We run our own small-parts assembly machines, and our own fitters repair them. For picking up rings, bushes and short pins we need a three-jaw pneumatic centric gripper.

1. Motion: three jaws move radially together, 1.5 mm each, and centre the part.
2. Force: 35 N outward from the air alone at 6 bar, all jaws together, measured where the fingers attach. Supply varies from 4 to 6.5 bar; the stroke must be complete at 4 bar.
3. Parts: 0.1 kg held inside a bore, 0.07 kg held from outside, at 6 bar, with contact 10 mm beyond the gripper's face, friction of 0.1 and a safety factor of 2. A part held by its bore must not drop if the air fails.
4. Centring repeats within 0.02 mm.
5. Space: inside a 22 mm circle and 36 mm long, finger posts included. Mass under 30 g.
6. Mounting: three equally spaced screws on a 15.6 mm circle. Some stations use M1.6 x 16 cap screws from the jaw side, others M2.5 from behind. Location by pins.
7. Air: M3 side connections, or hose-free through the mounting face.
8. Our fingers fit posts 4 mm wide, 2.6 mm thick and 5 mm long, with a radial 2 mm pin 2.8 mm from the tip.
9. Sensing: two 4 mm round magnetic switches. Some stations add a bracket (one M1.4 screw between two 1 mm pins 4 mm apart) and a flag on a jaw (two M1.6 screws 3.5 mm apart).
10. Surroundings: indoors, 5 to 80 °C, IP40.
11. Repair: seals are standard sizes, changed with hand tools.
12. Volume is 1,000 a year, at a price aim of €220 each. The maker is a small precision turning, milling and grinding shop. It cannot spark-erode steel parts, and its smallest reamer is 2 mm.

The designer's answer:

**What the gripper must carry**

1. At a friction of 0.1 and a factor of 2, a 0.1 kg part needs 0.1 × 9.81 × 2 / 0.1 = 20 N. A 0.07 kg part needs 14 N. The 35 N outward rating therefore governs the cylinder, and the outside grip governs how strong any spring may be.
2. The highest pressure, 6.5 bar, sets the loads on the structure.

**One piston, three hooks**

3. Three small radial cylinders would suit the force: three 5 mm pistons give 35 N at 6 bar before friction. Nothing would couple them, though, so they would not centre.
4. Bell cranks would couple the jaws. With 2 mm pins, our smallest reamed size, and 1 mm of metal around them, each eye is 4 mm across. That is taller than the 3.6 mm jaw guide.
5. I choose one axial piston that moves a three-armed wedge. Each arm ends in a T-shaped rib, which runs in a slanted T-slot in its jaw. The outer face of the rib pushes the jaw open and its inner faces pull it shut.
6. The slope is 40° to the axis. With friction of 0.15 (8.5°) on hooks and guides, 1/tan(48.5°) − 0.15 = 0.73 of the piston's force reaches the finger holes. At 45° only 0.59 would arrive, and the 35 N would be missed. A flatter 30° gives more force but needs about 0.8 mm more piston travel, both in the wedge chamber and in the cylinder.
7. The piston moves 1.85 mm. Each jaw moves 1.85 × tan 40° = 1.55 mm, less 0.04 mm of hook play, which leaves 1.51 mm.

**A 10.5 mm bore between two switch grooves**

8. The screw circle sets the body. A 3.5 mm counterbore with its chamfer reaches 7.8 + 1.75 + 0.3 = 9.85 mm from the axis, so the body is 20 mm across.
9. A 4.2 mm switch groove reaches in to a radius of 6.1 mm. The cap's 11 mm seat leaves 0.6 mm of wall there, and the 11.4 mm circlip groove leaves 0.4 mm. The circlip groove lies outside the seals and carries no pressure. At 6.5 bar the 0.6 mm wall bears only 0.65 × 5.5/0.6 = 6 MPa.
10. The piston bore is 10.5 mm. At 6 bar it pushes 86.6 mm² × 0.6 = 52 N. Less an estimated 4 N of seal drag, 48 × 0.73 = 35 N. A 10 mm bore would give about 32 N.
11. The cylinder is bored straight into the housing. A liner 0.5 mm thick in the same hole would cut the force to 28 N and add a precision piece to the price.
12. The housing is 7075-T6 aluminium, hard anodised. It weighs about 13 g; in steel it would weigh about 35 g and break the mass limit by itself.

**A spring for lost air**

13. A compression spring behind the piston pushes the jaws open. Its wire is 0.7 mm, its outside diameter 6.7 mm, and it has 5.5 active coils at 2.06 N/mm. From 16 mm free it is fitted at 8.9 mm, so it gives 14.6 N with the jaws open and 18.4 N closed.
14. If the air fails during an inside grip, the spring supports the wedge. Even without friction it holds 14.6/tan 40° = 17 N at the jaws. The part needs 9.8 N.
15. The cost is a weaker outside grip. At 6 bar the rod side pulls 47.7 N; less 4 N drag and 18.4 N spring, about 25 N remains, or 18 N at the finger holes. A stronger spring would lose the 0.07 kg rating.

**Guides that keep the jaws true**

16. The jaws are 16MnCr5, case-hardened to 58 HRC. Their T-heads slide directly in the housing's 7 mm slots, which saves separate guide rails. Each head is ground to its coated slot, with 0.02 mm of play.
17. Over the 6.1 mm head, that play lets a finger move about 0.05 mm at 10 mm from the face. Grip force takes it up towards the same side each time.
18. The wedge and its rod are one piece of 16MnCr5. Its ribs are ground 1.57 mm thick for 1.6 mm slots. We cannot spark-erode the lips inside the jaw, so they stay as milled, and guides and post are ground true to them.
19. The 2.97 mm rod runs in a screwed brass bush. The jaws stop the wedge from turning.

**Air, sealing and sensing**

20. Port A opens the jaws and port B closes them. Both are M3, on one side, 8 mm apart. Two M2 ports in the mounting face lead to the same chambers and are plugged until needed.
21. The piston seal enters through the 11 mm cap seat, so it passes port A without rubbing on its edge. A cone then leads it into the 10.5 mm bore.
22. The O-rings are nitrile with 1 mm cord: 3 × 1 on the rod, 8.5 × 1 on the piston and 9 × 1 on the cap. The two sliding seals are squeezed 12% to limit drag, the cap's 18%.
23. A 9 × 6 × 1.5 mm ring magnet on the piston trips the switches. The gripper itself has no cable. The bracket sits on a milled flat, and every jaw has the flag threads.

**Making 1,000 a year**

- Housing: turned, milled from both ends and around its side, hard anodised, then honed in the bore. Dowel holes are 2 mm, to suit the reamer.
- Jaws: one pattern for all three; milled, hardened, ground and blackened.
- Wedge: turned with its rod, hooks milled by indexing, hardened and ground.
- Piston and cap: turned and anodised. The cap is cross-drilled for air.
- Seal retainer: turned, threaded and reamed from brass, then slotted.
- Cover: moulded in acetal with its three pegs, so it needs no screws.
- Spring: coiled, with ground ends. Label: die-cut PET film.
- Bought: O-rings, magnet, M1.6 × 4 piston screw, DIN 472 circlip and four M2 plugs.

**Assembly and repair**

1. Fit the four plugs with sealant. From the jaw end, fit the rod seal and its retainer.
2. Start the greased jaws in their own slots, 2.5 mm out. Insert the wedge to 1.4 mm short of its place, slide the jaws up to its ribs and push it home. Its ramps draw the jaws in.
3. Press on the cover, which keeps the wedge in its hooks.
4. From the rear, fit the piston with its magnet and seal, then its screw, with sealant.
5. Add the spring and the cap with its seal. Hold the cap down and fit the circlip. Stick on the label.
6. Test for leaks, stroke and force.

Repair runs in reverse with circlip pliers, a hex key and a slotted driver. Sealant and thread lock are renewed.

**Check against the brief**

| Need | Verdict |
|---|---|
| 1.5 mm per jaw | 1.51 mm at nominal sizes, after hook play; only 0.01 mm to spare, so the piston's stroke must be toleranced to 1.84 mm or more, and tested |
| 35 N outward from air | 35 N calculated on estimated friction and drag, without margin; to be tested, and a flatter slope is still to be worked out in case it falls short |
| Full stroke at 4 bar | 31.8 − 4 − 18.4 = 9.4 N left at the closed end; to be tested |
| 0.1 kg inside | About 35 N at 10 mm with the spring's help, against 20 N; to be tested |
| 0.07 kg outside | About 14 N at 10 mm against 13.7 N, on the same estimates and almost without margin; the flatter slope would help here too; to be tested |
| Hold on air failure | 17 N against 9.8 N; if the factor of 2 applies, 20 N is needed, which takes friction's help or the flatter slope, so the buyer must say; to be tested |
| Repeat within 0.02 mm | Not shown: grip force does not take up the 0.02 mm of sideways play; to be measured at 10 mm, and the heads ground closer if it fails |
| 22 mm circle, 36 mm long | Met: 20 mm and 32 mm |
| Under 30 g | 24 g estimated; to be weighed |
| Mounting, fingers, air, switches, bracket, flag | Met at the given sizes; hose-free stations must add two M3 plugs for the side ports. To be settled: how to size the 1 mm pin holes, too small to ream, and by test, whether two switches can tell the ends of 1.85 mm travel apart |
| IP40 | Gaps past jaws and cover are under 0.6 mm; to be tested |
| 5 to 80 °C | To be tested |
| Hand-tool repair, standard seals | Met |
| €220 | Not costed; served by the integral cylinder and guides, one jaw pattern and the screwless cover |

Weak spots: at 4 bar an outside grip has only about 7 N at the finger holes. That is about 5 N at 10 mm, where a 0.07 kg part needs 7 N even without a factor, so it can drop. This stays open: we must ask the buyer whether such stations can be kept at 6 bar. The spring alone gives about 8 N at the finger holes, outward, so it keeps a part held by its bore but cannot pick up the rated one afresh. The jaw slots have no wipers, so fine dust can reach the grease.

design.py (build123d, millimetres) builds the pieces and their assembly, and ends with product, the parts list, where each made piece names the folder of its shop programs.

FILE: design.py
import math

from build123d import *


# All pieces are built on the gripper's axis: z = 0 is the housing's jaw face, and +z runs to the mounting face.
JAW_STROKE = 1.5
STROKE = 1.85  # of the piston: the hooks turn it into 1.55 at each jaw, of which their play takes 0.04
JAW_ANGLES = (90, 210, 330)
LEAD_IN, EDGE = 0.3, 0.2  # chamfers
SEAL_RAMP = 20  # degrees, on the edges that an O-ring is pushed over
GUIDE_PLAY = 0.045  # the anodising takes 0.025 of it; each head is ground to its coated slot, and runs with 0.02
BORE_PLAY = 0.1  # of piston and cap, before the anodising takes 0.035 of it
CORE = {1.4: 1.1, 1.6: 1.25, 2: 1.6, 2.5: 2.05, 3: 2.5}  # tap drills
PITCH = {1.4: 0.3, 1.6: 0.35, 2: 0.4, 2.5: 0.45, 3: 0.5}

# Housing: body and jaw guides
BODY_D, BODY_H = 20, 27
SLOT_W, LIP, SLOT_FLOOR = 7, 2.1, 5.7
NECK_W, NECK_CHAMFER = 4.5, 0.25
RELIEF_W, RELIEF_FLOOR = 3.6, SLOT_FLOOR + 0.25  # the jaw bears only on the sides of the slot floor
SEAT_D, SEAT_DEPTH = 11, 0.5  # for the cover
CHAMBER_D, CHAMBER_FLOOR, ARM_POCKET_R = 7.2, 7.3, 5.2  # room for the wedge

# Housing: cylinder. The bore is honed to Ra 0.3 after anodising.
BORE_D, BORE_FLOOR, BORE_TOP = 10.5, 12.6, 19.25
CAP_SEAT_D = 11  # all that the switch grooves allow; its cone stops the cap and leads the piston seal in
CLIP_GROOVE_D, CLIP_GROOVE_W, CLIP_TOP = 11.4, 1.1, 26.2  # groove to DIN 472 for an 11 bore; its idle flank is a ramp for the cap seal

# Housing: the rod seal lies in a bore of the partition, behind a retainer that screws in from the jaw end
RETAINER_M, RETAINER_PITCH, RETAINER_TAPPED, RETAINER_SEAT = 7, 0.5, 9.75, 10.5
PILOT_D = RETAINER_M - RETAINER_PITCH  # the thread's bored core centres the retainer
GLAND_FLOOR, GLAND_MOUTH, GLAND_LEAD, ROD_HOLE_D = 11.9, 0.15, 0.3, 3.2

# Housing: mounting. M1.6 x 16 cap screws (ISO 4762) go through from the jaw face, or M2.5 screws in from the adapter.
BOLT_R, BOLT_ANGLES = 7.8, (41, 161, 281)
CBORE_D = 3.5
CBORE_DEPTH, BOLT_M, BOLT_THREAD = 13.5, 2.5, 5
DOWEL_ANGLES, DOWEL_DEPTH, REAMER_ROOM = JAW_ANGLES[1:], 3, 0.6
DOWEL_D, DOWEL_DRILL_D = 2, 1.85

# Housing: C-slots for 4 mm round magnetic switches
GROOVE_ANGLES = (248, 8)
GROOVE_D, GROOVE_R, GROOVE_END = 4.2, 8.2, 6.1
MOUTH_W, MOUTH_END, MOUTH_FLOOR_R = 3.6, 8.3, 9
SIDE_CHAMFER_R = 9.65  # where the chamfers of groove mouths and label recess begin

# Housing: flat for a sensor bracket
FLAT_ANGLE, FLAT_R, FLAT_W, FLAT_Z = JAW_ANGLES[1], 9.35, 3, 8.2
FLAT_END, FLAT_END_DEPTH = 3.3, 0.15  # the chamfer runs on round its ends
PIN_D, PIN_PITCH, FLAT_M = 1, 4, 1.4
PIN_DEPTH, SMALL_THREAD, SMALL_DRILLED = 2, 2, 2.6  # depths of pin holes, and of the threads here and in the jaws

# Housing: air. A opens the jaws and B closes them; each has a side port and a plugged direct port.
PORT_ANGLE, PORT_A_Z, PORT_B_Z = (BOLT_ANGLES[0] + BOLT_ANGLES[1]) / 2, 21, 13
PORT_M, PORT_THREAD, SPOT_D = 3, 3.5, 7  # M3 ports to ISO 16030
SPOT_R, PORT_FLOOR_R = 9.35, 4.6  # the spot face is flat all round, and the tap drill runs on into the bore
DIRECT_R, DIRECT_SPREAD = 7.75, 32  # each direct port has a flat land 4.1 across, for a 2 x 1 O-ring in the adapter
DIRECT_M, DIRECT_THREAD, PLUG_L, PLUG_SUNK = 2, 3, 2, 0.2
PASSAGES = ((PORT_ANGLE - DIRECT_SPREAD, PORT_A_Z), (PORT_ANGLE + DIRECT_SPREAD, PORT_B_Z))  # angle of each passage, z of its cross drilling
CROSS_D, CROSS_PLUG_R, CROSS_THREAD_R, CROSS_CORE_R = 1, 9.9, 7.3, 6.65  # a like plug shuts each cross drilling; all four are set in thread sealant

# Label and its recess
LABEL_ANGLE, LABEL_Z, LABEL_L, LABEL_W, LABEL_T = JAW_ANGLES[2], 16.4, 17.2, 4.8, 0.2
RECESS_L, RECESS_W, RECESS_R = 17.6, 5, 9.5

# Jaw: x is the distance from the axis when open
JAW_OUT, POST_W, POST_T, POST_H, POST_CHAMFER = 9.7, 4, 2.6, 5, 0.3
FINGER_HOLE_D, FINGER_HOLE_Z = 2, -2.2
HEAD_W, HEAD_LOW, HEAD_HIGH = SLOT_W - GUIDE_PLAY, LIP + GUIDE_PLAY / 2, SLOT_FLOOR - GUIDE_PLAY / 2
HEAD_FLAT_W, HEAD_BEVEL = 4.4, 18
FLAG_M, FLAG_PITCH, FLAG_Z = 1.6, 3.5, (LIP + SLOT_FLOOR) / 2
UNDERCUT_W, UNDERCUT_DEPTH = 0.5, 0.3  # run-out for the grinding wheel
JAW_IN, JAW_STEP = 3.6, 0.9  # inner end, and the face that passes under the cover

# Wedge hook: s runs along the slope, n square to it and outward, both from the axis at z = 0. The ribs are ground on both sides.
HOOK_ANGLE = 40  # to the axis
HOOK_N, HOOK_T, HOOK_W, HOOK_NECK, HOOK_PLAY = 1.1, 1.6, 4.9, 1.6, 0.03  # the jaw's slanted T-slot
PAD_RELIEF, LOBE_Y = 0.1, 1.15  # the middle of its floor is a pad, ground through the neck; a relief begins on each side
HOOK_CORNER = (HOOK_T + PAD_RELIEF) / 2  # round-ended; the lips are milled, not spark-eroded, and the jaw is ground true to them
NOSE_S, LIP_S, LIP_BACK = 4, 5.4, 0.5  # where the jaw's nose and its lips begin, and the cut that blunts the lips
FUNNEL_D, FUNNEL_DEPTH, FUNNEL_L = 3, 0.5, 2.4  # leads the wedge's web in between the lips
RIB_W, RIB_T, WEB_T = 3, HOOK_T - HOOK_PLAY, 1.2  # the ribs' faces clock the wedge, and the webs run clear
RIB_RAMP_S, RIB_RAMP = 6.4, 20  # start and degrees of the lead-in that catches the jaw's lips
WEDGE_D, WEDGE_TIP, WEDGE_BACK, WEDGE_FILLET = 12, 0.8, 5.2, 2.2
WEDGE_GROOVE_W, WEDGE_GROOVE_S = 2.6, 3.7  # behind each rib, for the jaw's lips and the grinding wheel
RUN_OUT_D, RUN_OUT_S, RUN_OUT_DEPTH = 2, 3.2, 0.15  # for that wheel
ROD_D, ROD_PLAY, ROD_END = 3, 0.03, 14.4
ROD_RELIEF_D, ROD_RELIEF_W = 2.7, 0.7  # run-out for the grinding wheel
SCREW_M, SCREW_L, ROD_THREAD, ROD_DRILLED = 1.6, 4, 3.6, 4.2  # thread sealant on its thread and under its head locks and seals the piston screw

# O-rings of 1 mm cord, fitted with seal grease. The two that slide are NBR 60 Shore A, squeezed 12%, and drag 4 N together; the cap's is squeezed 18%.
CORD, GLAND_W, SLIDING_GAP, STATIC_GAP = 1, 1.3, 0.88, 0.82
PISTON_SEAL_ID, CAP_SEAL_ID = BORE_D - 2 * CORD, CAP_SEAT_D - 2 * CORD
PISTON_GLAND_D, ROD_GLAND_D = BORE_D - 2 * SLIDING_GAP, ROD_D - ROD_PLAY + 2 * SLIDING_GAP
CAP_GLAND_D = CAP_SEAT_D - 2 * STATIC_GAP

# Seal retainer: a slotted brass bush that guides the rod, and unscrews for a new seal
RETAINER_Z, RETAINER_THREAD, PILOT_L, PILOT_PLAY = 7.4, 1.6, 0.8, 0.03
RETAINER_RELIEF_D, RETAINER_SLOT_W, RETAINER_SLOT_DEPTH = 6.2, 1, 0.6

# Piston and magnet
PISTON_D = BORE_D - BORE_PLAY
HUB_D, PISTON_LOW, PISTON_HIGH, SCREW_HOLE_D = 5.8, 14.3, BORE_TOP - STROKE, 1.8
PISTON_SEAL_Z = (PISTON_LOW + PISTON_HIGH) / 2
MAGNET_OD, MAGNET_ID, MAGNET_T = 9, 6, 1.5

# Spring, with ground ends: 2.1 N/mm, 15 N with the jaws open and 18 N closed
SPRING_OD, SPRING_WIRE, SPRING_COILS, SPRING_FREE = 6.7, 0.7, 5.5, 16
SPRING_Z, SPRING_L, SPRING_POCKET_D = 15.4, 8.9, 7.2

# Circlip DIN 472 11 x 1, and the cap under it
CLIP_T, CLIP_LUG, CLIP_B, CLIP_HOLE, CLIP_GAP = 1, 3.3, 1.5, 1.5, 3
CAP_D, CAP_TOP = CAP_SEAT_D - BORE_PLAY, CLIP_TOP - CLIP_T
CAP_SEAL_Z = 23.6
WAIST_D, WAIST_LOW, WAIST_W, WAIST_HOLE_D = 9.6, 20.4, 1.85, 1.5  # air from port A goes round the waist and through its holes

# Cover: three pegs press into the ledges between the slots, and it is prised off at its flats
COVER_D, COVER_FLAT_R, COVER_BLEND = 10.8, 5, 3
COVER_T, PEG_D, PEG_L, PEG_R, PEG_TIGHT, PEG_HOLE_FLOOR = 0.8, 1.2, 1.2, 4.7, 0.08, 1.8
PEG_ANGLES = [angle + 180 for angle in JAW_ANGLES]

UP = (Align.CENTER, Align.CENTER, Align.MIN)
DOWN = (Align.CENTER, Align.CENTER, Align.MAX)
INNER = (Align.MIN, Align.CENTER, Align.MIN)


def outward(angle):
    return Vector(math.cos(math.radians(angle)), math.sin(math.radians(angle)), 0)


def side_plane(angle, r, z=0):
    """Faces outward at radius r; its x runs along the gripper's axis."""
    return Plane(origin=outward(angle) * r + Vector(0, 0, z), x_dir=(0, 0, 1), z_dir=outward(angle))


def ramp(rise):
    """The length of an O-ring's lead-in of that height."""
    return rise / math.tan(math.radians(SEAL_RAMP))


def slope(angle=0):
    """The direction of the hook of the jaw at that angle."""
    return outward(angle) * math.sin(math.radians(HOOK_ANGLE)) + Vector(0, 0, math.cos(math.radians(HOOK_ANGLE)))


def hook_plane(angle=0, s=0):
    """Square to the slope: its x is n, its z is s."""
    across = outward(angle + 90)
    return Plane(origin=slope(angle) * s, x_dir=across.cross(slope(angle)), z_dir=slope(angle))


def flank_plane(angle, t):
    """Parallel to an arm of the wedge, t to its side: its x is s, its y is n."""
    across = outward(angle + 90)
    return Plane(origin=across * t, x_dir=slope(angle), z_dir=across)


def both_sides(half):
    """A half outline (x, y), closed by its mirror image in y."""
    return [*half, *((x, -y) for x, y in reversed(half))]


def turned(outline):
    """The section of a turned piece from its (radius, z) corners."""
    with BuildSketch(Plane.XZ) as section:
        Polygon(*outline, align=None)
    return section.sketch


def groove(r, root, z, width):
    """The corners of a turned groove that begins at z."""
    return [(r, z), (root, z), (root, z + width), (r, z + width)]


def head_outline():
    """The jaw's T-head, seen along the axis."""
    half = HEAD_W / 2
    corner = JAW_OUT - (half - EDGE - HEAD_FLAT_W / 2) * math.tan(math.radians(HEAD_BEVEL))
    return both_sides([(JAW_OUT, HEAD_FLAT_W / 2), (corner, half - EDGE), (corner - LEAD_IN, half), (JAW_IN + LEAD_IN, half), (JAW_IN, half - LEAD_IN)])


def make_housing():
    r, bore, seat, clip, gland = BODY_D / 2, BORE_D / 2, CAP_SEAT_D / 2, CLIP_GROOVE_D / 2, ROD_GLAND_D / 2
    with BuildPart() as housing:
        revolve(turned([
            (SEAT_D / 2 + NECK_CHAMFER, 0), (r - EDGE, 0), (r, EDGE), (r, BODY_H - EDGE), (r - EDGE, BODY_H),
            (seat + EDGE, BODY_H), (seat, BODY_H - ramp(EDGE)), *groove(seat, clip, CLIP_TOP, -CLIP_GROOVE_W)[:3], (seat, CLIP_TOP - CLIP_GROOVE_W - ramp(clip - seat)),
            (seat, BORE_TOP + ramp(seat - bore)), (bore, BORE_TOP), (bore, BORE_FLOOR), (ROD_HOLE_D / 2, BORE_FLOOR), (ROD_HOLE_D / 2, GLAND_FLOOR),
            (gland, GLAND_FLOOR), (gland, RETAINER_SEAT + GLAND_LEAD), (gland + GLAND_MOUTH, RETAINER_SEAT),
            (PILOT_D / 2, RETAINER_SEAT), (PILOT_D / 2, RETAINER_TAPPED), (RETAINER_M / 2, RETAINER_TAPPED), (RETAINER_M / 2, CHAMBER_FLOOR),
            (CHAMBER_D / 2, CHAMBER_FLOOR), (CHAMBER_D / 2, SEAT_DEPTH), (SEAT_D / 2, SEAT_DEPTH), (SEAT_D / 2, NECK_CHAMFER),
        ]), Axis.Z)

        # T-slots, each with a pocket for an arm of the wedge and a lead-in at its mouth
        for angle in JAW_ANGLES:
            with BuildSketch(side_plane(angle, 0)):
                Polygon(*both_sides([
                    (0, NECK_W / 2 + NECK_CHAMFER), (NECK_CHAMFER, NECK_W / 2), (LIP, NECK_W / 2), (LIP, SLOT_W / 2),
                    (SLOT_FLOOR, SLOT_W / 2), (SLOT_FLOOR, RELIEF_W / 2), (RELIEF_FLOOR, RELIEF_W / 2),
                ])[::-1], align=None)
            extrude(amount=BODY_D, dir=outward(angle), mode=Mode.SUBTRACT)
            with BuildSketch(Plane.XY.offset(SLOT_FLOOR)):
                with Locations(outward(angle) * ARM_POCKET_R / 2):
                    SlotCenterToCenter(ARM_POCKET_R, RELIEF_W, rotation=angle)
            extrude(amount=CHAMBER_FLOOR - SLOT_FLOOR, mode=Mode.SUBTRACT)
            add(rim_chamfer(angle, SLOT_FLOOR, 1, SLOT_W, 0), mode=Mode.SUBTRACT)
            for edge in mouth_edges():
                add(upright_chamfers(angle, *edge), mode=Mode.SUBTRACT)

        # holes for the cover's pegs
        with PolarLocations(PEG_R, len(PEG_ANGLES), PEG_ANGLES[0]):
            Cylinder(PEG_D / 2, PEG_HOLE_FLOOR, align=UP, mode=Mode.SUBTRACT)

        # switch grooves
        for angle in GROOVE_ANGLES:
            with Locations(outward(angle) * GROOVE_R + Vector(0, 0, GROOVE_END)):
                Cylinder(GROOVE_D / 2, BODY_H, align=UP, mode=Mode.SUBTRACT)
            add(side_slot(angle, MOUTH_FLOOR_R, MOUTH_END + BODY_H / 2, BODY_H + MOUTH_W, MOUTH_W), mode=Mode.SUBTRACT)

        # label recess
        add(side_slot(LABEL_ANGLE, RECESS_R, LABEL_Z, RECESS_L, RECESS_W), mode=Mode.SUBTRACT)

        # bracket flat with two pin holes and a thread
        flat = side_plane(FLAT_ANGLE, FLAT_R, FLAT_Z)
        with Locations(flat):
            Box(FLAT_W, BODY_D, r, align=UP, mode=Mode.SUBTRACT)
            Cylinder(FLAT_M / 2, SMALL_THREAD, align=DOWN, mode=Mode.SUBTRACT)
            Cylinder(CORE[FLAT_M] / 2, SMALL_DRILLED, align=DOWN, mode=Mode.SUBTRACT)
            with GridLocations(0, PIN_PITCH, 1, 2):
                Cylinder(PIN_D / 2, PIN_DEPTH, align=DOWN, mode=Mode.SUBTRACT)
        for way in (-1, 1):
            add(rim_chamfer(FLAT_ANGLE, FLAT_Z + way * FLAT_W / 2, way, BODY_D, FLAT_R), mode=Mode.SUBTRACT)
        add(upright_chamfers(FLAT_ANGLE, FLAT_R - FLAT_END_DEPTH, FLAT_END, FLAT_Z - FLAT_W / 2, FLAT_Z + FLAT_W / 2), mode=Mode.SUBTRACT)

        # mounting holes and dowel holes
        with PolarLocations(BOLT_R, len(BOLT_ANGLES), BOLT_ANGLES[0]):
            Cylinder(CORE[BOLT_M] / 2, BODY_H, align=UP, mode=Mode.SUBTRACT)
            Cylinder(CBORE_D / 2, CBORE_DEPTH, align=UP, mode=Mode.SUBTRACT)
            Cone(CBORE_D / 2 + LEAD_IN, CBORE_D / 2, LEAD_IN, align=UP, mode=Mode.SUBTRACT)
            with Locations((0, 0, BODY_H)):
                Cylinder(BOLT_M / 2, BOLT_THREAD, align=DOWN, mode=Mode.SUBTRACT)
        with Locations(*[outward(angle) * BOLT_R + Vector(0, 0, BODY_H) for angle in DOWEL_ANGLES]):
            Cylinder(DOWEL_D / 2, DOWEL_DEPTH, align=DOWN, mode=Mode.SUBTRACT)
            Cylinder(DOWEL_DRILL_D / 2, DOWEL_DEPTH + REAMER_ROOM, align=DOWN, mode=Mode.SUBTRACT)
            Cone(DOWEL_D / 2, DOWEL_D / 2 + LEAD_IN, LEAD_IN, align=DOWN, mode=Mode.SUBTRACT)

        # air: side ports, and direct ports whose passages reach the bore by cross drillings
        for angle, z in PASSAGES:
            with Locations(side_plane(PORT_ANGLE, SPOT_R, z)):
                Cylinder(SPOT_D / 2, r, align=UP, mode=Mode.SUBTRACT)
                Cylinder(PORT_M / 2, PORT_THREAD, align=DOWN, mode=Mode.SUBTRACT)
                Cylinder(CORE[PORT_M] / 2, SPOT_R - PORT_FLOOR_R, align=DOWN, mode=Mode.SUBTRACT)
            with Locations(outward(angle) * DIRECT_R + Vector(0, 0, BODY_H)):
                Cylinder(DIRECT_M / 2, DIRECT_THREAD, align=DOWN, mode=Mode.SUBTRACT)
                Cylinder(CORE[DIRECT_M] / 2, BODY_H - z, align=DOWN, mode=Mode.SUBTRACT)
            with Locations(side_plane(angle, r, z)):
                Cylinder(DIRECT_M / 2, r - CROSS_THREAD_R, align=DOWN, mode=Mode.SUBTRACT)
                Cylinder(CORE[DIRECT_M] / 2, r - CROSS_CORE_R, align=DOWN, mode=Mode.SUBTRACT)
                Cylinder(CROSS_D / 2, r, align=DOWN, mode=Mode.SUBTRACT)
    return housing.part


def side_slot(angle, floor_r, z, length, width):
    """What a round-ended slot along the body takes away, with the chamfer of its edge."""
    rise = BODY_D / 2 - SIDE_CHAMFER_R + EDGE
    with BuildPart(mode=Mode.PRIVATE) as slot:
        with BuildSketch(side_plane(angle, floor_r, z)):
            SlotOverall(length, width)
        extrude(amount=SIDE_CHAMFER_R - floor_r)
        for step in (0, rise):
            with BuildSketch(side_plane(angle, SIDE_CHAMFER_R + step, z)):
                SlotOverall(length + 2 * step, width + 2 * step)
        loft(ruled=True)
    return slot.part


def rim_chamfer(angle, z, way, width, floor_r):
    """What a chamfer takes away where a wall at z, which rises from floor_r, meets the body's round; the metal lies on the side of way."""
    r = BODY_D / 2
    with BuildPart(mode=Mode.PRIVATE) as ring:
        revolve(turned([(r - LEAD_IN, z), (r + LEAD_IN, z), (r + LEAD_IN, z + way * 2 * LEAD_IN)]), Axis.Z)
        with BuildSketch(Plane(origin=outward(angle) * floor_r + Vector(0, 0, z), x_dir=outward(angle), z_dir=outward(angle - 90))):
            Polygon((0, 0), (BODY_D, -BODY_D), (BODY_D, BODY_D), align=None)
        extrude(amount=width / 2, both=True, mode=Mode.INTERSECT)
    return ring.part


def mouth_edges():
    """The upright edges of a T-slot's mouth: where their chamfers begin, how far aside they lie, and their ends along the axis."""
    return [(math.sqrt((BODY_D / 2 - LEAD_IN)**2 - half**2), half, low, high)
            for half, low, high in ((NECK_W / 2, -LEAD_IN, LIP + LEAD_IN), (SLOT_W / 2, LIP + LEAD_IN, SLOT_FLOOR))]


def upright_chamfers(angle, floor_r, aside, low, high):
    """What the chamfers of two edges along the body take away, one on each side of that angle."""
    with BuildPart(mode=Mode.PRIVATE) as pair:
        for side in (-1, 1):
            for step in (0.01, 3 * LEAD_IN):
                with BuildSketch(side_plane(angle, floor_r + step, (low + high) / 2)):
                    with Locations((0, side * aside)):
                        SlotCenterToCenter(high - low, 2 * step)
            loft(ruled=True)
    return pair.part


def make_jaw():
    post_x = JAW_OUT - POST_T / 2
    with BuildPart() as jaw:
        with BuildSketch(Plane.XY.offset(HEAD_LOW)):
            Polygon(*head_outline(), align=None)
        extrude(amount=HEAD_HIGH - HEAD_LOW)
        rims = jaw.edges().group_by(Axis.Z)
        chamfer(rims[0] + rims[-1], EDGE)

        with Locations((JAW_IN, 0, HEAD_LOW)):
            Box(JAW_OUT - JAW_IN, HEAD_FLAT_W, EDGE, align=INNER)

        # neck and post; the neck is undercut where it meets the wings, and the post where it meets the neck
        with Locations((JAW_IN, 0, JAW_STEP)):
            Box(JAW_OUT - JAW_IN, POST_W - 2 * UNDERCUT_DEPTH, HEAD_LOW - JAW_STEP, align=INNER)
            Box(post_x - JAW_IN, POST_W, HEAD_LOW - UNDERCUT_W - JAW_STEP, align=INNER)
        with BuildSketch(Plane.XY.offset(-POST_H)) as post:
            with Locations((post_x, 0)):
                Rectangle(POST_T, POST_W)
            chamfer(post.vertices(), POST_CHAMFER)
        extrude(amount=POST_H + HEAD_LOW - UNDERCUT_W)
        with Locations((JAW_OUT - POST_T - UNDERCUT_DEPTH, 0, JAW_STEP - UNDERCUT_W)):
            Box(2 * UNDERCUT_DEPTH, POST_W, UNDERCUT_W, align=INNER, mode=Mode.SUBTRACT)
        with Locations(*[Location((post_x, side * POST_W / 2, -POST_H), (45, 0, 0)) for side in (-1, 1)]):
            Box(2 * POST_T, EDGE * math.sqrt(2), EDGE * math.sqrt(2), mode=Mode.SUBTRACT)

        # finger hole, and two threads for a switching flag
        with Locations(side_plane(0, JAW_OUT, FINGER_HOLE_Z)):
            Cylinder(FINGER_HOLE_D / 2, POST_T, align=DOWN, mode=Mode.SUBTRACT)
        with Locations(side_plane(0, JAW_OUT, FLAG_Z)):
            with GridLocations(0, FLAG_PITCH, 1, 2):
                Cylinder(FLAG_M / 2, SMALL_THREAD, align=DOWN, mode=Mode.SUBTRACT)
                Cylinder(CORE[FLAG_M] / 2, SMALL_DRILLED, align=DOWN, mode=Mode.SUBTRACT)

        # the hook: a nose square to the slope, a T-slot along it, and lips that start further in
        with Locations(hook_plane(s=NOSE_S)):
            Box(2 * HOOK_W, 2 * HEAD_W, HOOK_W / 2, align=DOWN, mode=Mode.SUBTRACT)
        with BuildSketch(hook_plane()):
            with Locations((HOOK_N + PAD_RELIEF / 2, 0)):
                with GridLocations(0, LOBE_Y + HOOK_W / 2 - HOOK_CORNER, 1, 2):
                    SlotCenterToCenter(HOOK_W / 2 - HOOK_CORNER - LOBE_Y, 2 * HOOK_CORNER, rotation=90)
            with Locations((HOOK_N, 0)):
                Rectangle(HOOK_T, 2 * LOBE_Y)
                Rectangle(HOOK_W, HOOK_NECK, align=(Align.MAX, Align.CENTER))
        extrude(amount=BODY_D, mode=Mode.SUBTRACT)
        with BuildSketch(hook_plane()):
            with Locations((HOOK_N - LIP_BACK, 0)):
                SlotOverall(HOOK_W, HOOK_T, rotation=90)
        extrude(amount=LIP_S, mode=Mode.SUBTRACT)
        with Locations((JAW_IN + FUNNEL_DEPTH - FUNNEL_D / 2, 0, HEAD_HIGH)):
            Cylinder(FUNNEL_D / 2, FUNNEL_L, align=DOWN, mode=Mode.SUBTRACT)
    return jaw.part


def make_wedge():
    rod, arms = (ROD_D - ROD_PLAY) / 2, [angle - JAW_ANGLES[0] for angle in JAW_ANGLES]
    with BuildPart() as wedge:
        with BuildSketch(Plane.XY.offset(WEDGE_TIP)) as star:
            with PolarLocations(0, len(arms)):
                Rectangle(WEDGE_D, RIB_W, align=(Align.MIN, Align.CENTER))
            fillet(star.vertices().sort_by_distance((0, 0, 0))[:len(arms)], WEDGE_FILLET)
            Circle(WEDGE_D / 2, mode=Mode.INTERSECT)
        extrude(amount=WEDGE_BACK - WEDGE_TIP)
        for angle in arms:
            # the rib's outer face pushes the jaw open
            with Locations(hook_plane(angle)):
                with Locations((HOOK_N + RIB_T / 2, 0)):
                    Box(WEDGE_D, 2 * RIB_W, WEDGE_D, align=INNER, mode=Mode.SUBTRACT)
            # a groove on each side leaves the web, and the inner faces that pull the jaw shut; they end in ramps
            for side in (-1, 1):
                with BuildSketch(flank_plane(angle, side * WEB_T / 2)):
                    with Locations((WEDGE_GROOVE_S + WEDGE_D / 2, HOOK_N - RIB_T / 2 - WEDGE_GROOVE_W / 2)):
                        SlotCenterToCenter(WEDGE_D, WEDGE_GROOVE_W)
                    with Locations((RUN_OUT_S, HOOK_N - RIB_T / 2 + RUN_OUT_DEPTH - RUN_OUT_D / 2)):
                        Circle(RUN_OUT_D / 2)
                    with Locations((RIB_RAMP_S, HOOK_N - RIB_T / 2)):
                        Rectangle(RIB_W, RIB_T, rotation=RIB_RAMP, align=(Align.MIN, Align.MAX))
                extrude(amount=side * RIB_W, mode=Mode.SUBTRACT)
        revolve(turned([
            (0, WEDGE_BACK), *groove(rod, ROD_RELIEF_D / 2, WEDGE_BACK, ROD_RELIEF_W)[1:], (rod, ROD_END - ramp(EDGE)), (rod - EDGE, ROD_END), (0, ROD_END),
        ]), Axis.Z)
        with Locations((0, 0, ROD_END)):
            Cylinder(SCREW_M / 2, ROD_THREAD, align=DOWN, mode=Mode.SUBTRACT)
            Cylinder(CORE[SCREW_M] / 2, ROD_DRILLED, align=DOWN, mode=Mode.SUBTRACT)
    return wedge.part


def make_piston():
    r, hub, pocket = PISTON_D / 2, HUB_D / 2, SPRING_POCKET_D / 2
    with BuildPart() as piston:
        revolve(turned([
            (ROD_D / 2 + LEAD_IN, BORE_FLOOR), (hub - LEAD_IN, BORE_FLOOR), (hub, BORE_FLOOR + LEAD_IN), (hub, PISTON_LOW),
            (r - LEAD_IN, PISTON_LOW), (r, PISTON_LOW + LEAD_IN), *groove(r, PISTON_GLAND_D / 2, PISTON_SEAL_Z - GLAND_W / 2, GLAND_W),
            (r, PISTON_HIGH - LEAD_IN), (r - LEAD_IN, PISTON_HIGH),
            (pocket + LEAD_IN, PISTON_HIGH), (pocket, PISTON_HIGH - LEAD_IN), (pocket, SPRING_Z), (SCREW_HOLE_D / 2, SPRING_Z),
            (SCREW_HOLE_D / 2, ROD_END), (ROD_D / 2, ROD_END), (ROD_D / 2, BORE_FLOOR + LEAD_IN),
        ]), Axis.Z)
    return piston.part


def make_cap():
    r, pocket = CAP_D / 2, SPRING_POCKET_D / 2
    with BuildPart() as cap:
        revolve(turned([
            (pocket + LEAD_IN, BORE_TOP), (r - LEAD_IN, BORE_TOP), (r, BORE_TOP + ramp(LEAD_IN)), *groove(r, WAIST_D / 2, WAIST_LOW, WAIST_W),
            *groove(r, CAP_GLAND_D / 2, CAP_SEAL_Z - GLAND_W / 2, GLAND_W), (r, CAP_TOP - EDGE), (r - EDGE, CAP_TOP), (0, CAP_TOP),
            (0, SPRING_Z + SPRING_L), (pocket, SPRING_Z + SPRING_L), (pocket, BORE_TOP + LEAD_IN),
        ]), Axis.Z)
        with Locations(side_plane(JAW_ANGLES[0], 0, WAIST_LOW + WAIST_W / 2)):
            Cylinder(WAIST_HOLE_D / 2, CAP_D, mode=Mode.SUBTRACT)
    return cap.part


def make_seal_retainer():
    r, relief, pilot, rod = RETAINER_M / 2, RETAINER_RELIEF_D / 2, (PILOT_D - PILOT_PLAY) / 2, ROD_D / 2
    thread_end = RETAINER_Z + RETAINER_THREAD
    with BuildPart() as retainer:
        revolve(turned([
            (rod + LEAD_IN, RETAINER_Z), (r - EDGE, RETAINER_Z), (r, RETAINER_Z + EDGE), (r, thread_end - EDGE), (relief, thread_end + EDGE),
            (relief, RETAINER_SEAT - PILOT_L - EDGE), (pilot, RETAINER_SEAT - PILOT_L), (pilot, RETAINER_SEAT - EDGE), (pilot - EDGE, RETAINER_SEAT),
            (rod, RETAINER_SEAT), (rod, RETAINER_Z + LEAD_IN),
        ]), Axis.Z)
        with Locations((0, 0, RETAINER_Z)):
            Box(2 * RETAINER_M, RETAINER_SLOT_W, RETAINER_SLOT_DEPTH, align=UP, mode=Mode.SUBTRACT)
    return retainer.part


def make_cover():
    with BuildPart() as cover:
        with BuildSketch() as plate:
            Circle(COVER_D / 2)
            with PolarLocations(COVER_FLAT_R, len(JAW_ANGLES), JAW_ANGLES[0]):
                Rectangle(COVER_D, COVER_D, align=(Align.MIN, Align.CENTER), mode=Mode.SUBTRACT)
            fillet([corner for flat in plate.edges().filter_by(GeomType.LINE) for corner in flat.vertices()], COVER_BLEND)
        extrude(amount=COVER_T)
        fillet(cover.edges().group_by(Axis.Z)[0], EDGE / 2)
        with BuildSketch(Plane.XY.offset(COVER_T)):
            with PolarLocations(PEG_R, len(PEG_ANGLES), PEG_ANGLES[0]):
                Circle((PEG_D + PEG_TIGHT) / 2)
        extrude(amount=PEG_L)
        chamfer(cover.edges().group_by(Axis.Z)[-1], EDGE)
    return cover.part


def make_label():
    with BuildPart() as label:
        with BuildSketch():
            SlotOverall(LABEL_L, LABEL_W)
        extrude(amount=LABEL_T)
    return label.part


def make_spring():
    with BuildPart() as spring:
        Cylinder(SPRING_OD / 2, SPRING_L, align=UP)
        Hole(SPRING_OD / 2 - SPRING_WIRE)
    return spring.part


def make_o_ring(bore):
    with BuildPart() as ring:
        Torus((bore + CORD) / 2, CORD / 2)
    return ring.part


def make_magnet():
    with BuildPart() as magnet:
        Cylinder(MAGNET_OD / 2, MAGNET_T, align=UP)
        Hole(MAGNET_ID / 2)
        fillet(magnet.edges().filter_by(GeomType.CIRCLE), EDGE)
    return magnet.part


def make_circlip():
    outer = CLIP_GROOVE_D / 2
    reach, across = outer - CLIP_LUG + CLIP_HOLE, CLIP_GAP / 2 + CLIP_HOLE  # a plier hole from the middle of the ring, and of the gap
    turn = math.asin(across / reach)
    with BuildPart() as ring:
        with BuildSketch() as flat:
            Circle(outer + CLIP_B)
            with Locations((0, -0.2 * CLIP_B)):
                Circle(outer - 0.8 * CLIP_B, mode=Mode.SUBTRACT)  # the ring thins towards its lugs
            with Locations(Location((0, 0, 0), (0, 0, math.degrees(turn)))):
                with Locations((-CLIP_GAP / 4, -outer)):
                    Rectangle(2 * CLIP_HOLE + CLIP_GAP / 2, 2 * CLIP_LUG)
            mirror(about=Plane.YZ)
            Circle(outer, mode=Mode.INTERSECT)
            Rectangle(CLIP_GAP, 2 * outer, align=(Align.CENTER, Align.MAX), mode=Mode.SUBTRACT)
            fillet(flat.vertices(), 0.2 * CLIP_B)
            with Locations(*[(side * across, -reach * math.cos(turn)) for side in (-1, 1)]):
                Circle(CLIP_HOLE / 2, mode=Mode.SUBTRACT)
        extrude(amount=CLIP_T)
    return ring.part


def make_piston_screw():
    head_d, key, socket = 3, 1.5, 0.9  # ISO 4762 M1.6
    with BuildPart() as screw:
        Cylinder(head_d / 2, SCREW_M, align=UP)
        Cylinder(SCREW_M / 2, SCREW_L, align=DOWN)
        with BuildSketch(Plane.XY.offset(SCREW_M)):
            RegularPolygon(key / 2, 6, major_radius=False)
        extrude(amount=-socket, mode=Mode.SUBTRACT)
    return screw.part


def make_port_plug():
    key, socket = 0.9, 0.8  # ISO 4026 M2
    with BuildPart() as plug:
        Cylinder(DIRECT_M / 2, PLUG_L, align=DOWN)
        chamfer(plug.edges().sort_by(Axis.Z)[0], EDGE)
        with BuildSketch():
            RegularPolygon(key / 2, 6, major_radius=False)
        extrude(amount=-socket, mode=Mode.SUBTRACT)
    return plug.part


def at(z=0, turn=0):
    """A place in the product, whose z = 0 is at the tips of the posts."""
    return Location((0, 0, POST_H + z), (0, 0, turn))


def point(z, r=0, angle=0):
    return list(outward(angle) * r + Vector(0, 0, POST_H + z))


if __name__ == "__main__":
    jaw, plug = make_jaw(), make_port_plug()
    assembly = Compound(children=[
        at() * make_housing(),  # Housing-1
        *[at(turn=angle) * jaw for angle in JAW_ANGLES],  # Jaw
        at(turn=JAW_ANGLES[0]) * make_wedge(),  # Wedge-1
        at() * make_seal_retainer(),  # Seal retainer-1
        at((RETAINER_SEAT + GLAND_FLOOR) / 2) * make_o_ring(ROD_D),  # Rod seal-1
        at() * make_piston(),  # Piston-1
        at(PISTON_SEAL_Z) * make_o_ring(PISTON_SEAL_ID),  # Piston seal-1
        at(PISTON_LOW - MAGNET_T) * make_magnet(),  # Magnet-1
        at(SPRING_Z) * make_piston_screw(),  # Piston screw-1
        at(SPRING_Z) * make_spring(),  # Spring-1
        at() * make_cap(),  # Cap-1
        at(CAP_SEAL_Z) * make_o_ring(CAP_SEAL_ID),  # Cap seal-1
        at(CAP_TOP) * make_circlip(),  # Circlip-1
        at(SEAT_DEPTH - COVER_T) * make_cover(),  # Cover-1
        at() * side_plane(LABEL_ANGLE, RECESS_R, LABEL_Z).location * make_label(),  # Label-1
        *[Location(point(BODY_H - PLUG_SUNK, DIRECT_R, angle)) * plug for angle, z in PASSAGES],  # Port plug
        *[at() * side_plane(angle, CROSS_PLUG_R, z).location * plug for angle, z in PASSAGES],  # Port plug
    ])

    BAR, MOST_BAR = 6, 6.5
    # Newtons of all three jaws at the finger holes; greased hooks and guides (friction 0.15) pass on 0.73 of the piston's force, less 4 N of seal drag.
    # Opening: 46 at 6 bar (35 on a 10 mm finger), 8 by the spring alone. Closing against the spring: 18.4 at 6 bar, 7 at 4 bar.
    # When the air fails the piston stays where it is and friction works for the grip, so that 18 or more of an opening grip remain.
    GRIP, AIR_GRIP = 46, 35  # opening with the spring, and the air's share of it
    PUSH = round(BAR / 10 * math.pi * BORE_D**2 / 4)  # 52 N of air, opening
    PULL = round(BAR / 10 * math.pi * (BORE_D**2 - ROD_D**2) / 4)  # 48 N of air, closing
    JAWS = list(enumerate(JAW_ANGLES, 1))
    REAR, FRONT = [0, 0, 1], [0, 0, -1]
    HOOK_R = FLAG_Z * math.tan(math.radians(HOOK_ANGLE)) + HOOK_N / math.cos(math.radians(HOOK_ANGLE))
    JAW_RUN = STROKE * math.tan(math.radians(HOOK_ANGLE))
    JAW_WAITS = 2.5  # so far out while the wedge goes in
    RETAINER_SCREW = {"d": RETAINER_M, "pitch": RETAINER_PITCH}
    O_RING = {"material": "rubber NBR", "finish": "black rubber"}

    product = {
        "name": "Three-jaw pneumatic centric gripper, size 20, with opening spring",
        "yearly": 1000,
        "pieces": {
            "Housing": {"folder": "housing", "material": "aluminium 7075-T6", "finish": "#b5a687 anodised aluminium",
                        "threads": [{"male": False, **RETAINER_SCREW, "from": [0, 0, CHAMBER_FLOOR], "to": [0, 0, RETAINER_TAPPED]}]},
            "Jaw": {"folder": "jaw", "material": "case-hardening steel 16MnCr5", "finish": "#6f6e73 blackened steel"},
            "Wedge": {"folder": "wedge", "material": "case-hardening steel 16MnCr5", "finish": "steel"},
            "Piston": {"folder": "piston", "material": "aluminium 7075-T6", "finish": "grey anodised aluminium"},
            "Cap": {"folder": "cap", "material": "aluminium 6061-T6", "finish": "#b5a687 anodised aluminium"},
            "Seal retainer": {"folder": "seal_retainer", "material": "brass C360", "finish": "brass",
                              "threads": [{"male": True, **RETAINER_SCREW, "from": [0, 0, RETAINER_Z], "to": [0, 0, RETAINER_Z + RETAINER_THREAD]}]},
            "Cover": {"folder": "cover", "material": "acetal (POM)", "finish": "#77777c plastic"},
            "Label": {"folder": "label", "material": "PET", "finish": "#123f68 plastic"},
            "Spring": {"folder": "spring", "material": "spring steel", "finish": "dark grey phosphated steel"},
            "Rod seal": {"bought": f"ORING {ROD_D}x{CORD}", **O_RING},
            "Piston seal": {"bought": f"ORING {PISTON_SEAL_ID}x{CORD}", **O_RING},
            "Cap seal": {"bought": f"ORING {CAP_SEAL_ID}x{CORD}", **O_RING},
            "Magnet": {"bought": f"ring magnet {MAGNET_OD} x {MAGNET_ID} x {MAGNET_T}, magnetised along, neodymium N42H", "material": "neodymium magnet", "finish": "nickel", "grams": 0.4},
            "Piston screw": {"bought": f"ISO4762 M{SCREW_M}x{SCREW_L}"},
            "Circlip": {"bought": "bore circlip DIN 472 11 x 1, groove 11.4 x 1.1", "material": "spring steel", "finish": "blackened spring steel", "grams": 0.31},
            "Port plug": {"bought": f"ISO4026 M{DIRECT_M}x{PLUG_L}"},
        },
        "bodies": {
            "housing": ["Housing-1"],
            "piston": ["Wedge-1", "Piston-1", "Piston seal-1", "Magnet-1", "Piston screw-1"],
            **{f"jaw {k}": [f"Jaw-{k}"] for k, angle in JAWS},
        },
        "joins": [
            ["Circlip-1", "Housing-1", "snap"],
            ["Magnet-1", "Piston-1", "glue"],
            ["Cover-1", "Housing-1", "press"],
            ["Label-1", "Housing-1", "glue"],  # self-adhesive
        ],
        "joints": [
            {"name": "grip", "type": "slide", "on": "housing", "moves": "piston", "at": point(PISTON_SEAL_Z), "axis": REAR, "range": [0, STROKE]},
            *[{"name": f"jaw {k}", "type": "slide", "on": "housing", "moves": f"jaw {k}", "at": point(FLAG_Z, JAW_OUT - POST_T, angle),
               "axis": list(-outward(angle)), "range": [0, JAW_RUN]} for k, angle in JAWS],
        ],
        "loops": [{"between": [f"jaw {k}", "piston"], "type": "slot", "at": point(FLAG_Z, HOOK_R, angle), "axis": list(outward(angle + 90)),
                   "along": list(slope(angle))} for k, angle in JAWS],
        "stops": [
            {"joint": "grip", "at": 0, "between": ["Piston-1", "Housing-1"]},
            {"joint": "grip", "at": STROKE, "between": ["Piston-1", "Cap-1"]},
        ],
        "springs": [{"copy": "Spring-1", "from": ["piston", point(SPRING_Z)], "to": ["housing", point(SPRING_Z + SPRING_L)]}],
        # Supply: air at 6 bar (4 to 6.5) from a 5/2 valve outside the gripper, to ports A and B; venting both lets the spring open it.
        # There is no electric part: the magnet trips 24 V switches that the user slides into the grooves.
        # The cylinder is bored in the housing; rated is its pull and peak its push, both without the spring.
        "drives": [{"joint": "grip", "by": ["Housing-1", "Piston-1"], "rated": PULL, "peak": PUSH, "speed": 75}],
        # Payloads are for 6 bar, with friction of 0.1 at the fingers and a factor of 2: 0.1 kg inside a bore, 0.07 kg from outside, against the spring.
        "tools": [{"on": "Jaw-1", "at": point(FINGER_HOLE_Z, JAW_OUT - POST_T / 2, JAW_ANGLES[0]), "payload_kg": 0.1}],
        "order": [
            {"put": ["Housing-1"]},
            {"put": ["Port plug-1", "Port plug-2"], "from": REAR, "travel": 5},
            *[{"put": [f"Port plug-{k}"], "from": list(outward(angle)), "travel": 5} for k, (angle, z) in enumerate(PASSAGES, 3)],
            {"put": ["Rod seal-1"], "from": FRONT, "travel": 14},  # bore, rod, seals, guides and hooks are greased as they go in
            {"put": ["Seal retainer-1"], "from": FRONT, "travel": 12},  # tightened onto its shoulder with 0.3 N m, with low-strength thread lock on its degreased thread
            *[{"put": [f"Jaw-{k}"], "from": list(outward(angle)), "travel": 8} for k, angle in JAWS],
            # One piece is moved at a time: the wedge goes in to 1.4 short of its place, where the rod seal holds it, and each waiting jaw is slid in up to its rib.
            {"put": ["Wedge-1"], "from": FRONT, "travel": 20, "aside": {f"Jaw-{k}": list(outward(angle) * JAW_WAITS) for k, angle in JAWS}},
            {"put": ["Cover-1"], "from": FRONT, "travel": 8},  # it keeps the wedge in its hooks while the piston goes on
            {"group": "piston", "steps": [
                {"put": ["Piston-1"]},
                {"put": ["Magnet-1"], "from": FRONT, "travel": 4},
                {"put": ["Piston seal-1"], "from": REAR, "travel": 4},
            ]},
            {"put": ["@piston"], "from": REAR, "travel": 18},
            {"put": ["Piston screw-1"], "from": REAR, "travel": 18},
            {"put": ["Spring-1"], "from": REAR, "travel": 13},
            {"group": "cap", "steps": [{"put": ["Cap-1"]}, {"put": ["Cap seal-1"], "from": REAR, "travel": 4}]},
            {"put": ["@cap"], "from": REAR, "travel": 11},  # held down against the spring until the circlip is in
            {"put": ["Circlip-1"], "from": REAR, "travel": 4},
            {"put": ["Label-1"], "from": list(outward(LABEL_ANGLE)), "travel": 4},
        ],
        "show": [
            {"move": {"grip": STROKE}, "seconds": 1.2}, {"move": {"grip": STROKE}, "seconds": 0.6}, {"move": {"grip": 0}, "seconds": 1.2},
            {"move": {"grip": STROKE}, "seconds": 0.6}, {"move": {"grip": 0}, "seconds": 0.6},
            {"move": {"grip": STROKE}, "seconds": 0.9}, {"move": {"grip": 0}, "seconds": 0.9},
        ],
        "stands": False,
        "mounted": ["Housing-1"],
        "spec": {
            "size": [BODY_D, BODY_D, BODY_H + POST_H],
            "grams": 24,
            "ip": 40,
            "mates": [["Housing-1", f"M{PORT_M}"], ["Housing-1", f"PCD {2 * BOLT_R}"]],
            "work": [{"drive": "grip", "by": "fluid", "out": "jaw 1", "travel": JAW_STROKE, "newtons": AIR_GRIP, "rated": PUSH}],
            "loads": [
                {"in": "Housing-1", "bar": MOST_BAR},
                *[{"on": f"Jaw-{k}", "newtons": GRIP / len(JAWS), "way": list(-outward(angle)), "at": point(FINGER_HOLE_Z, JAW_OUT, angle)} for k, angle in JAWS],
            ],
            "flows": [
                {"of": "air", "bar": BAR, "in": point(PORT_A_Z, SPOT_R - 1, PORT_ANGLE), "out": point(PORT_A_Z), "bore": 0.5},
                {"of": "air", "bar": BAR, "in": point(PORT_B_Z, SPOT_R - 1, PORT_ANGLE), "out": point(PORT_B_Z, (MAGNET_OD + BORE_D) / 4, PORT_ANGLE + 180), "bore": 0.5},
            ],
        },
    }
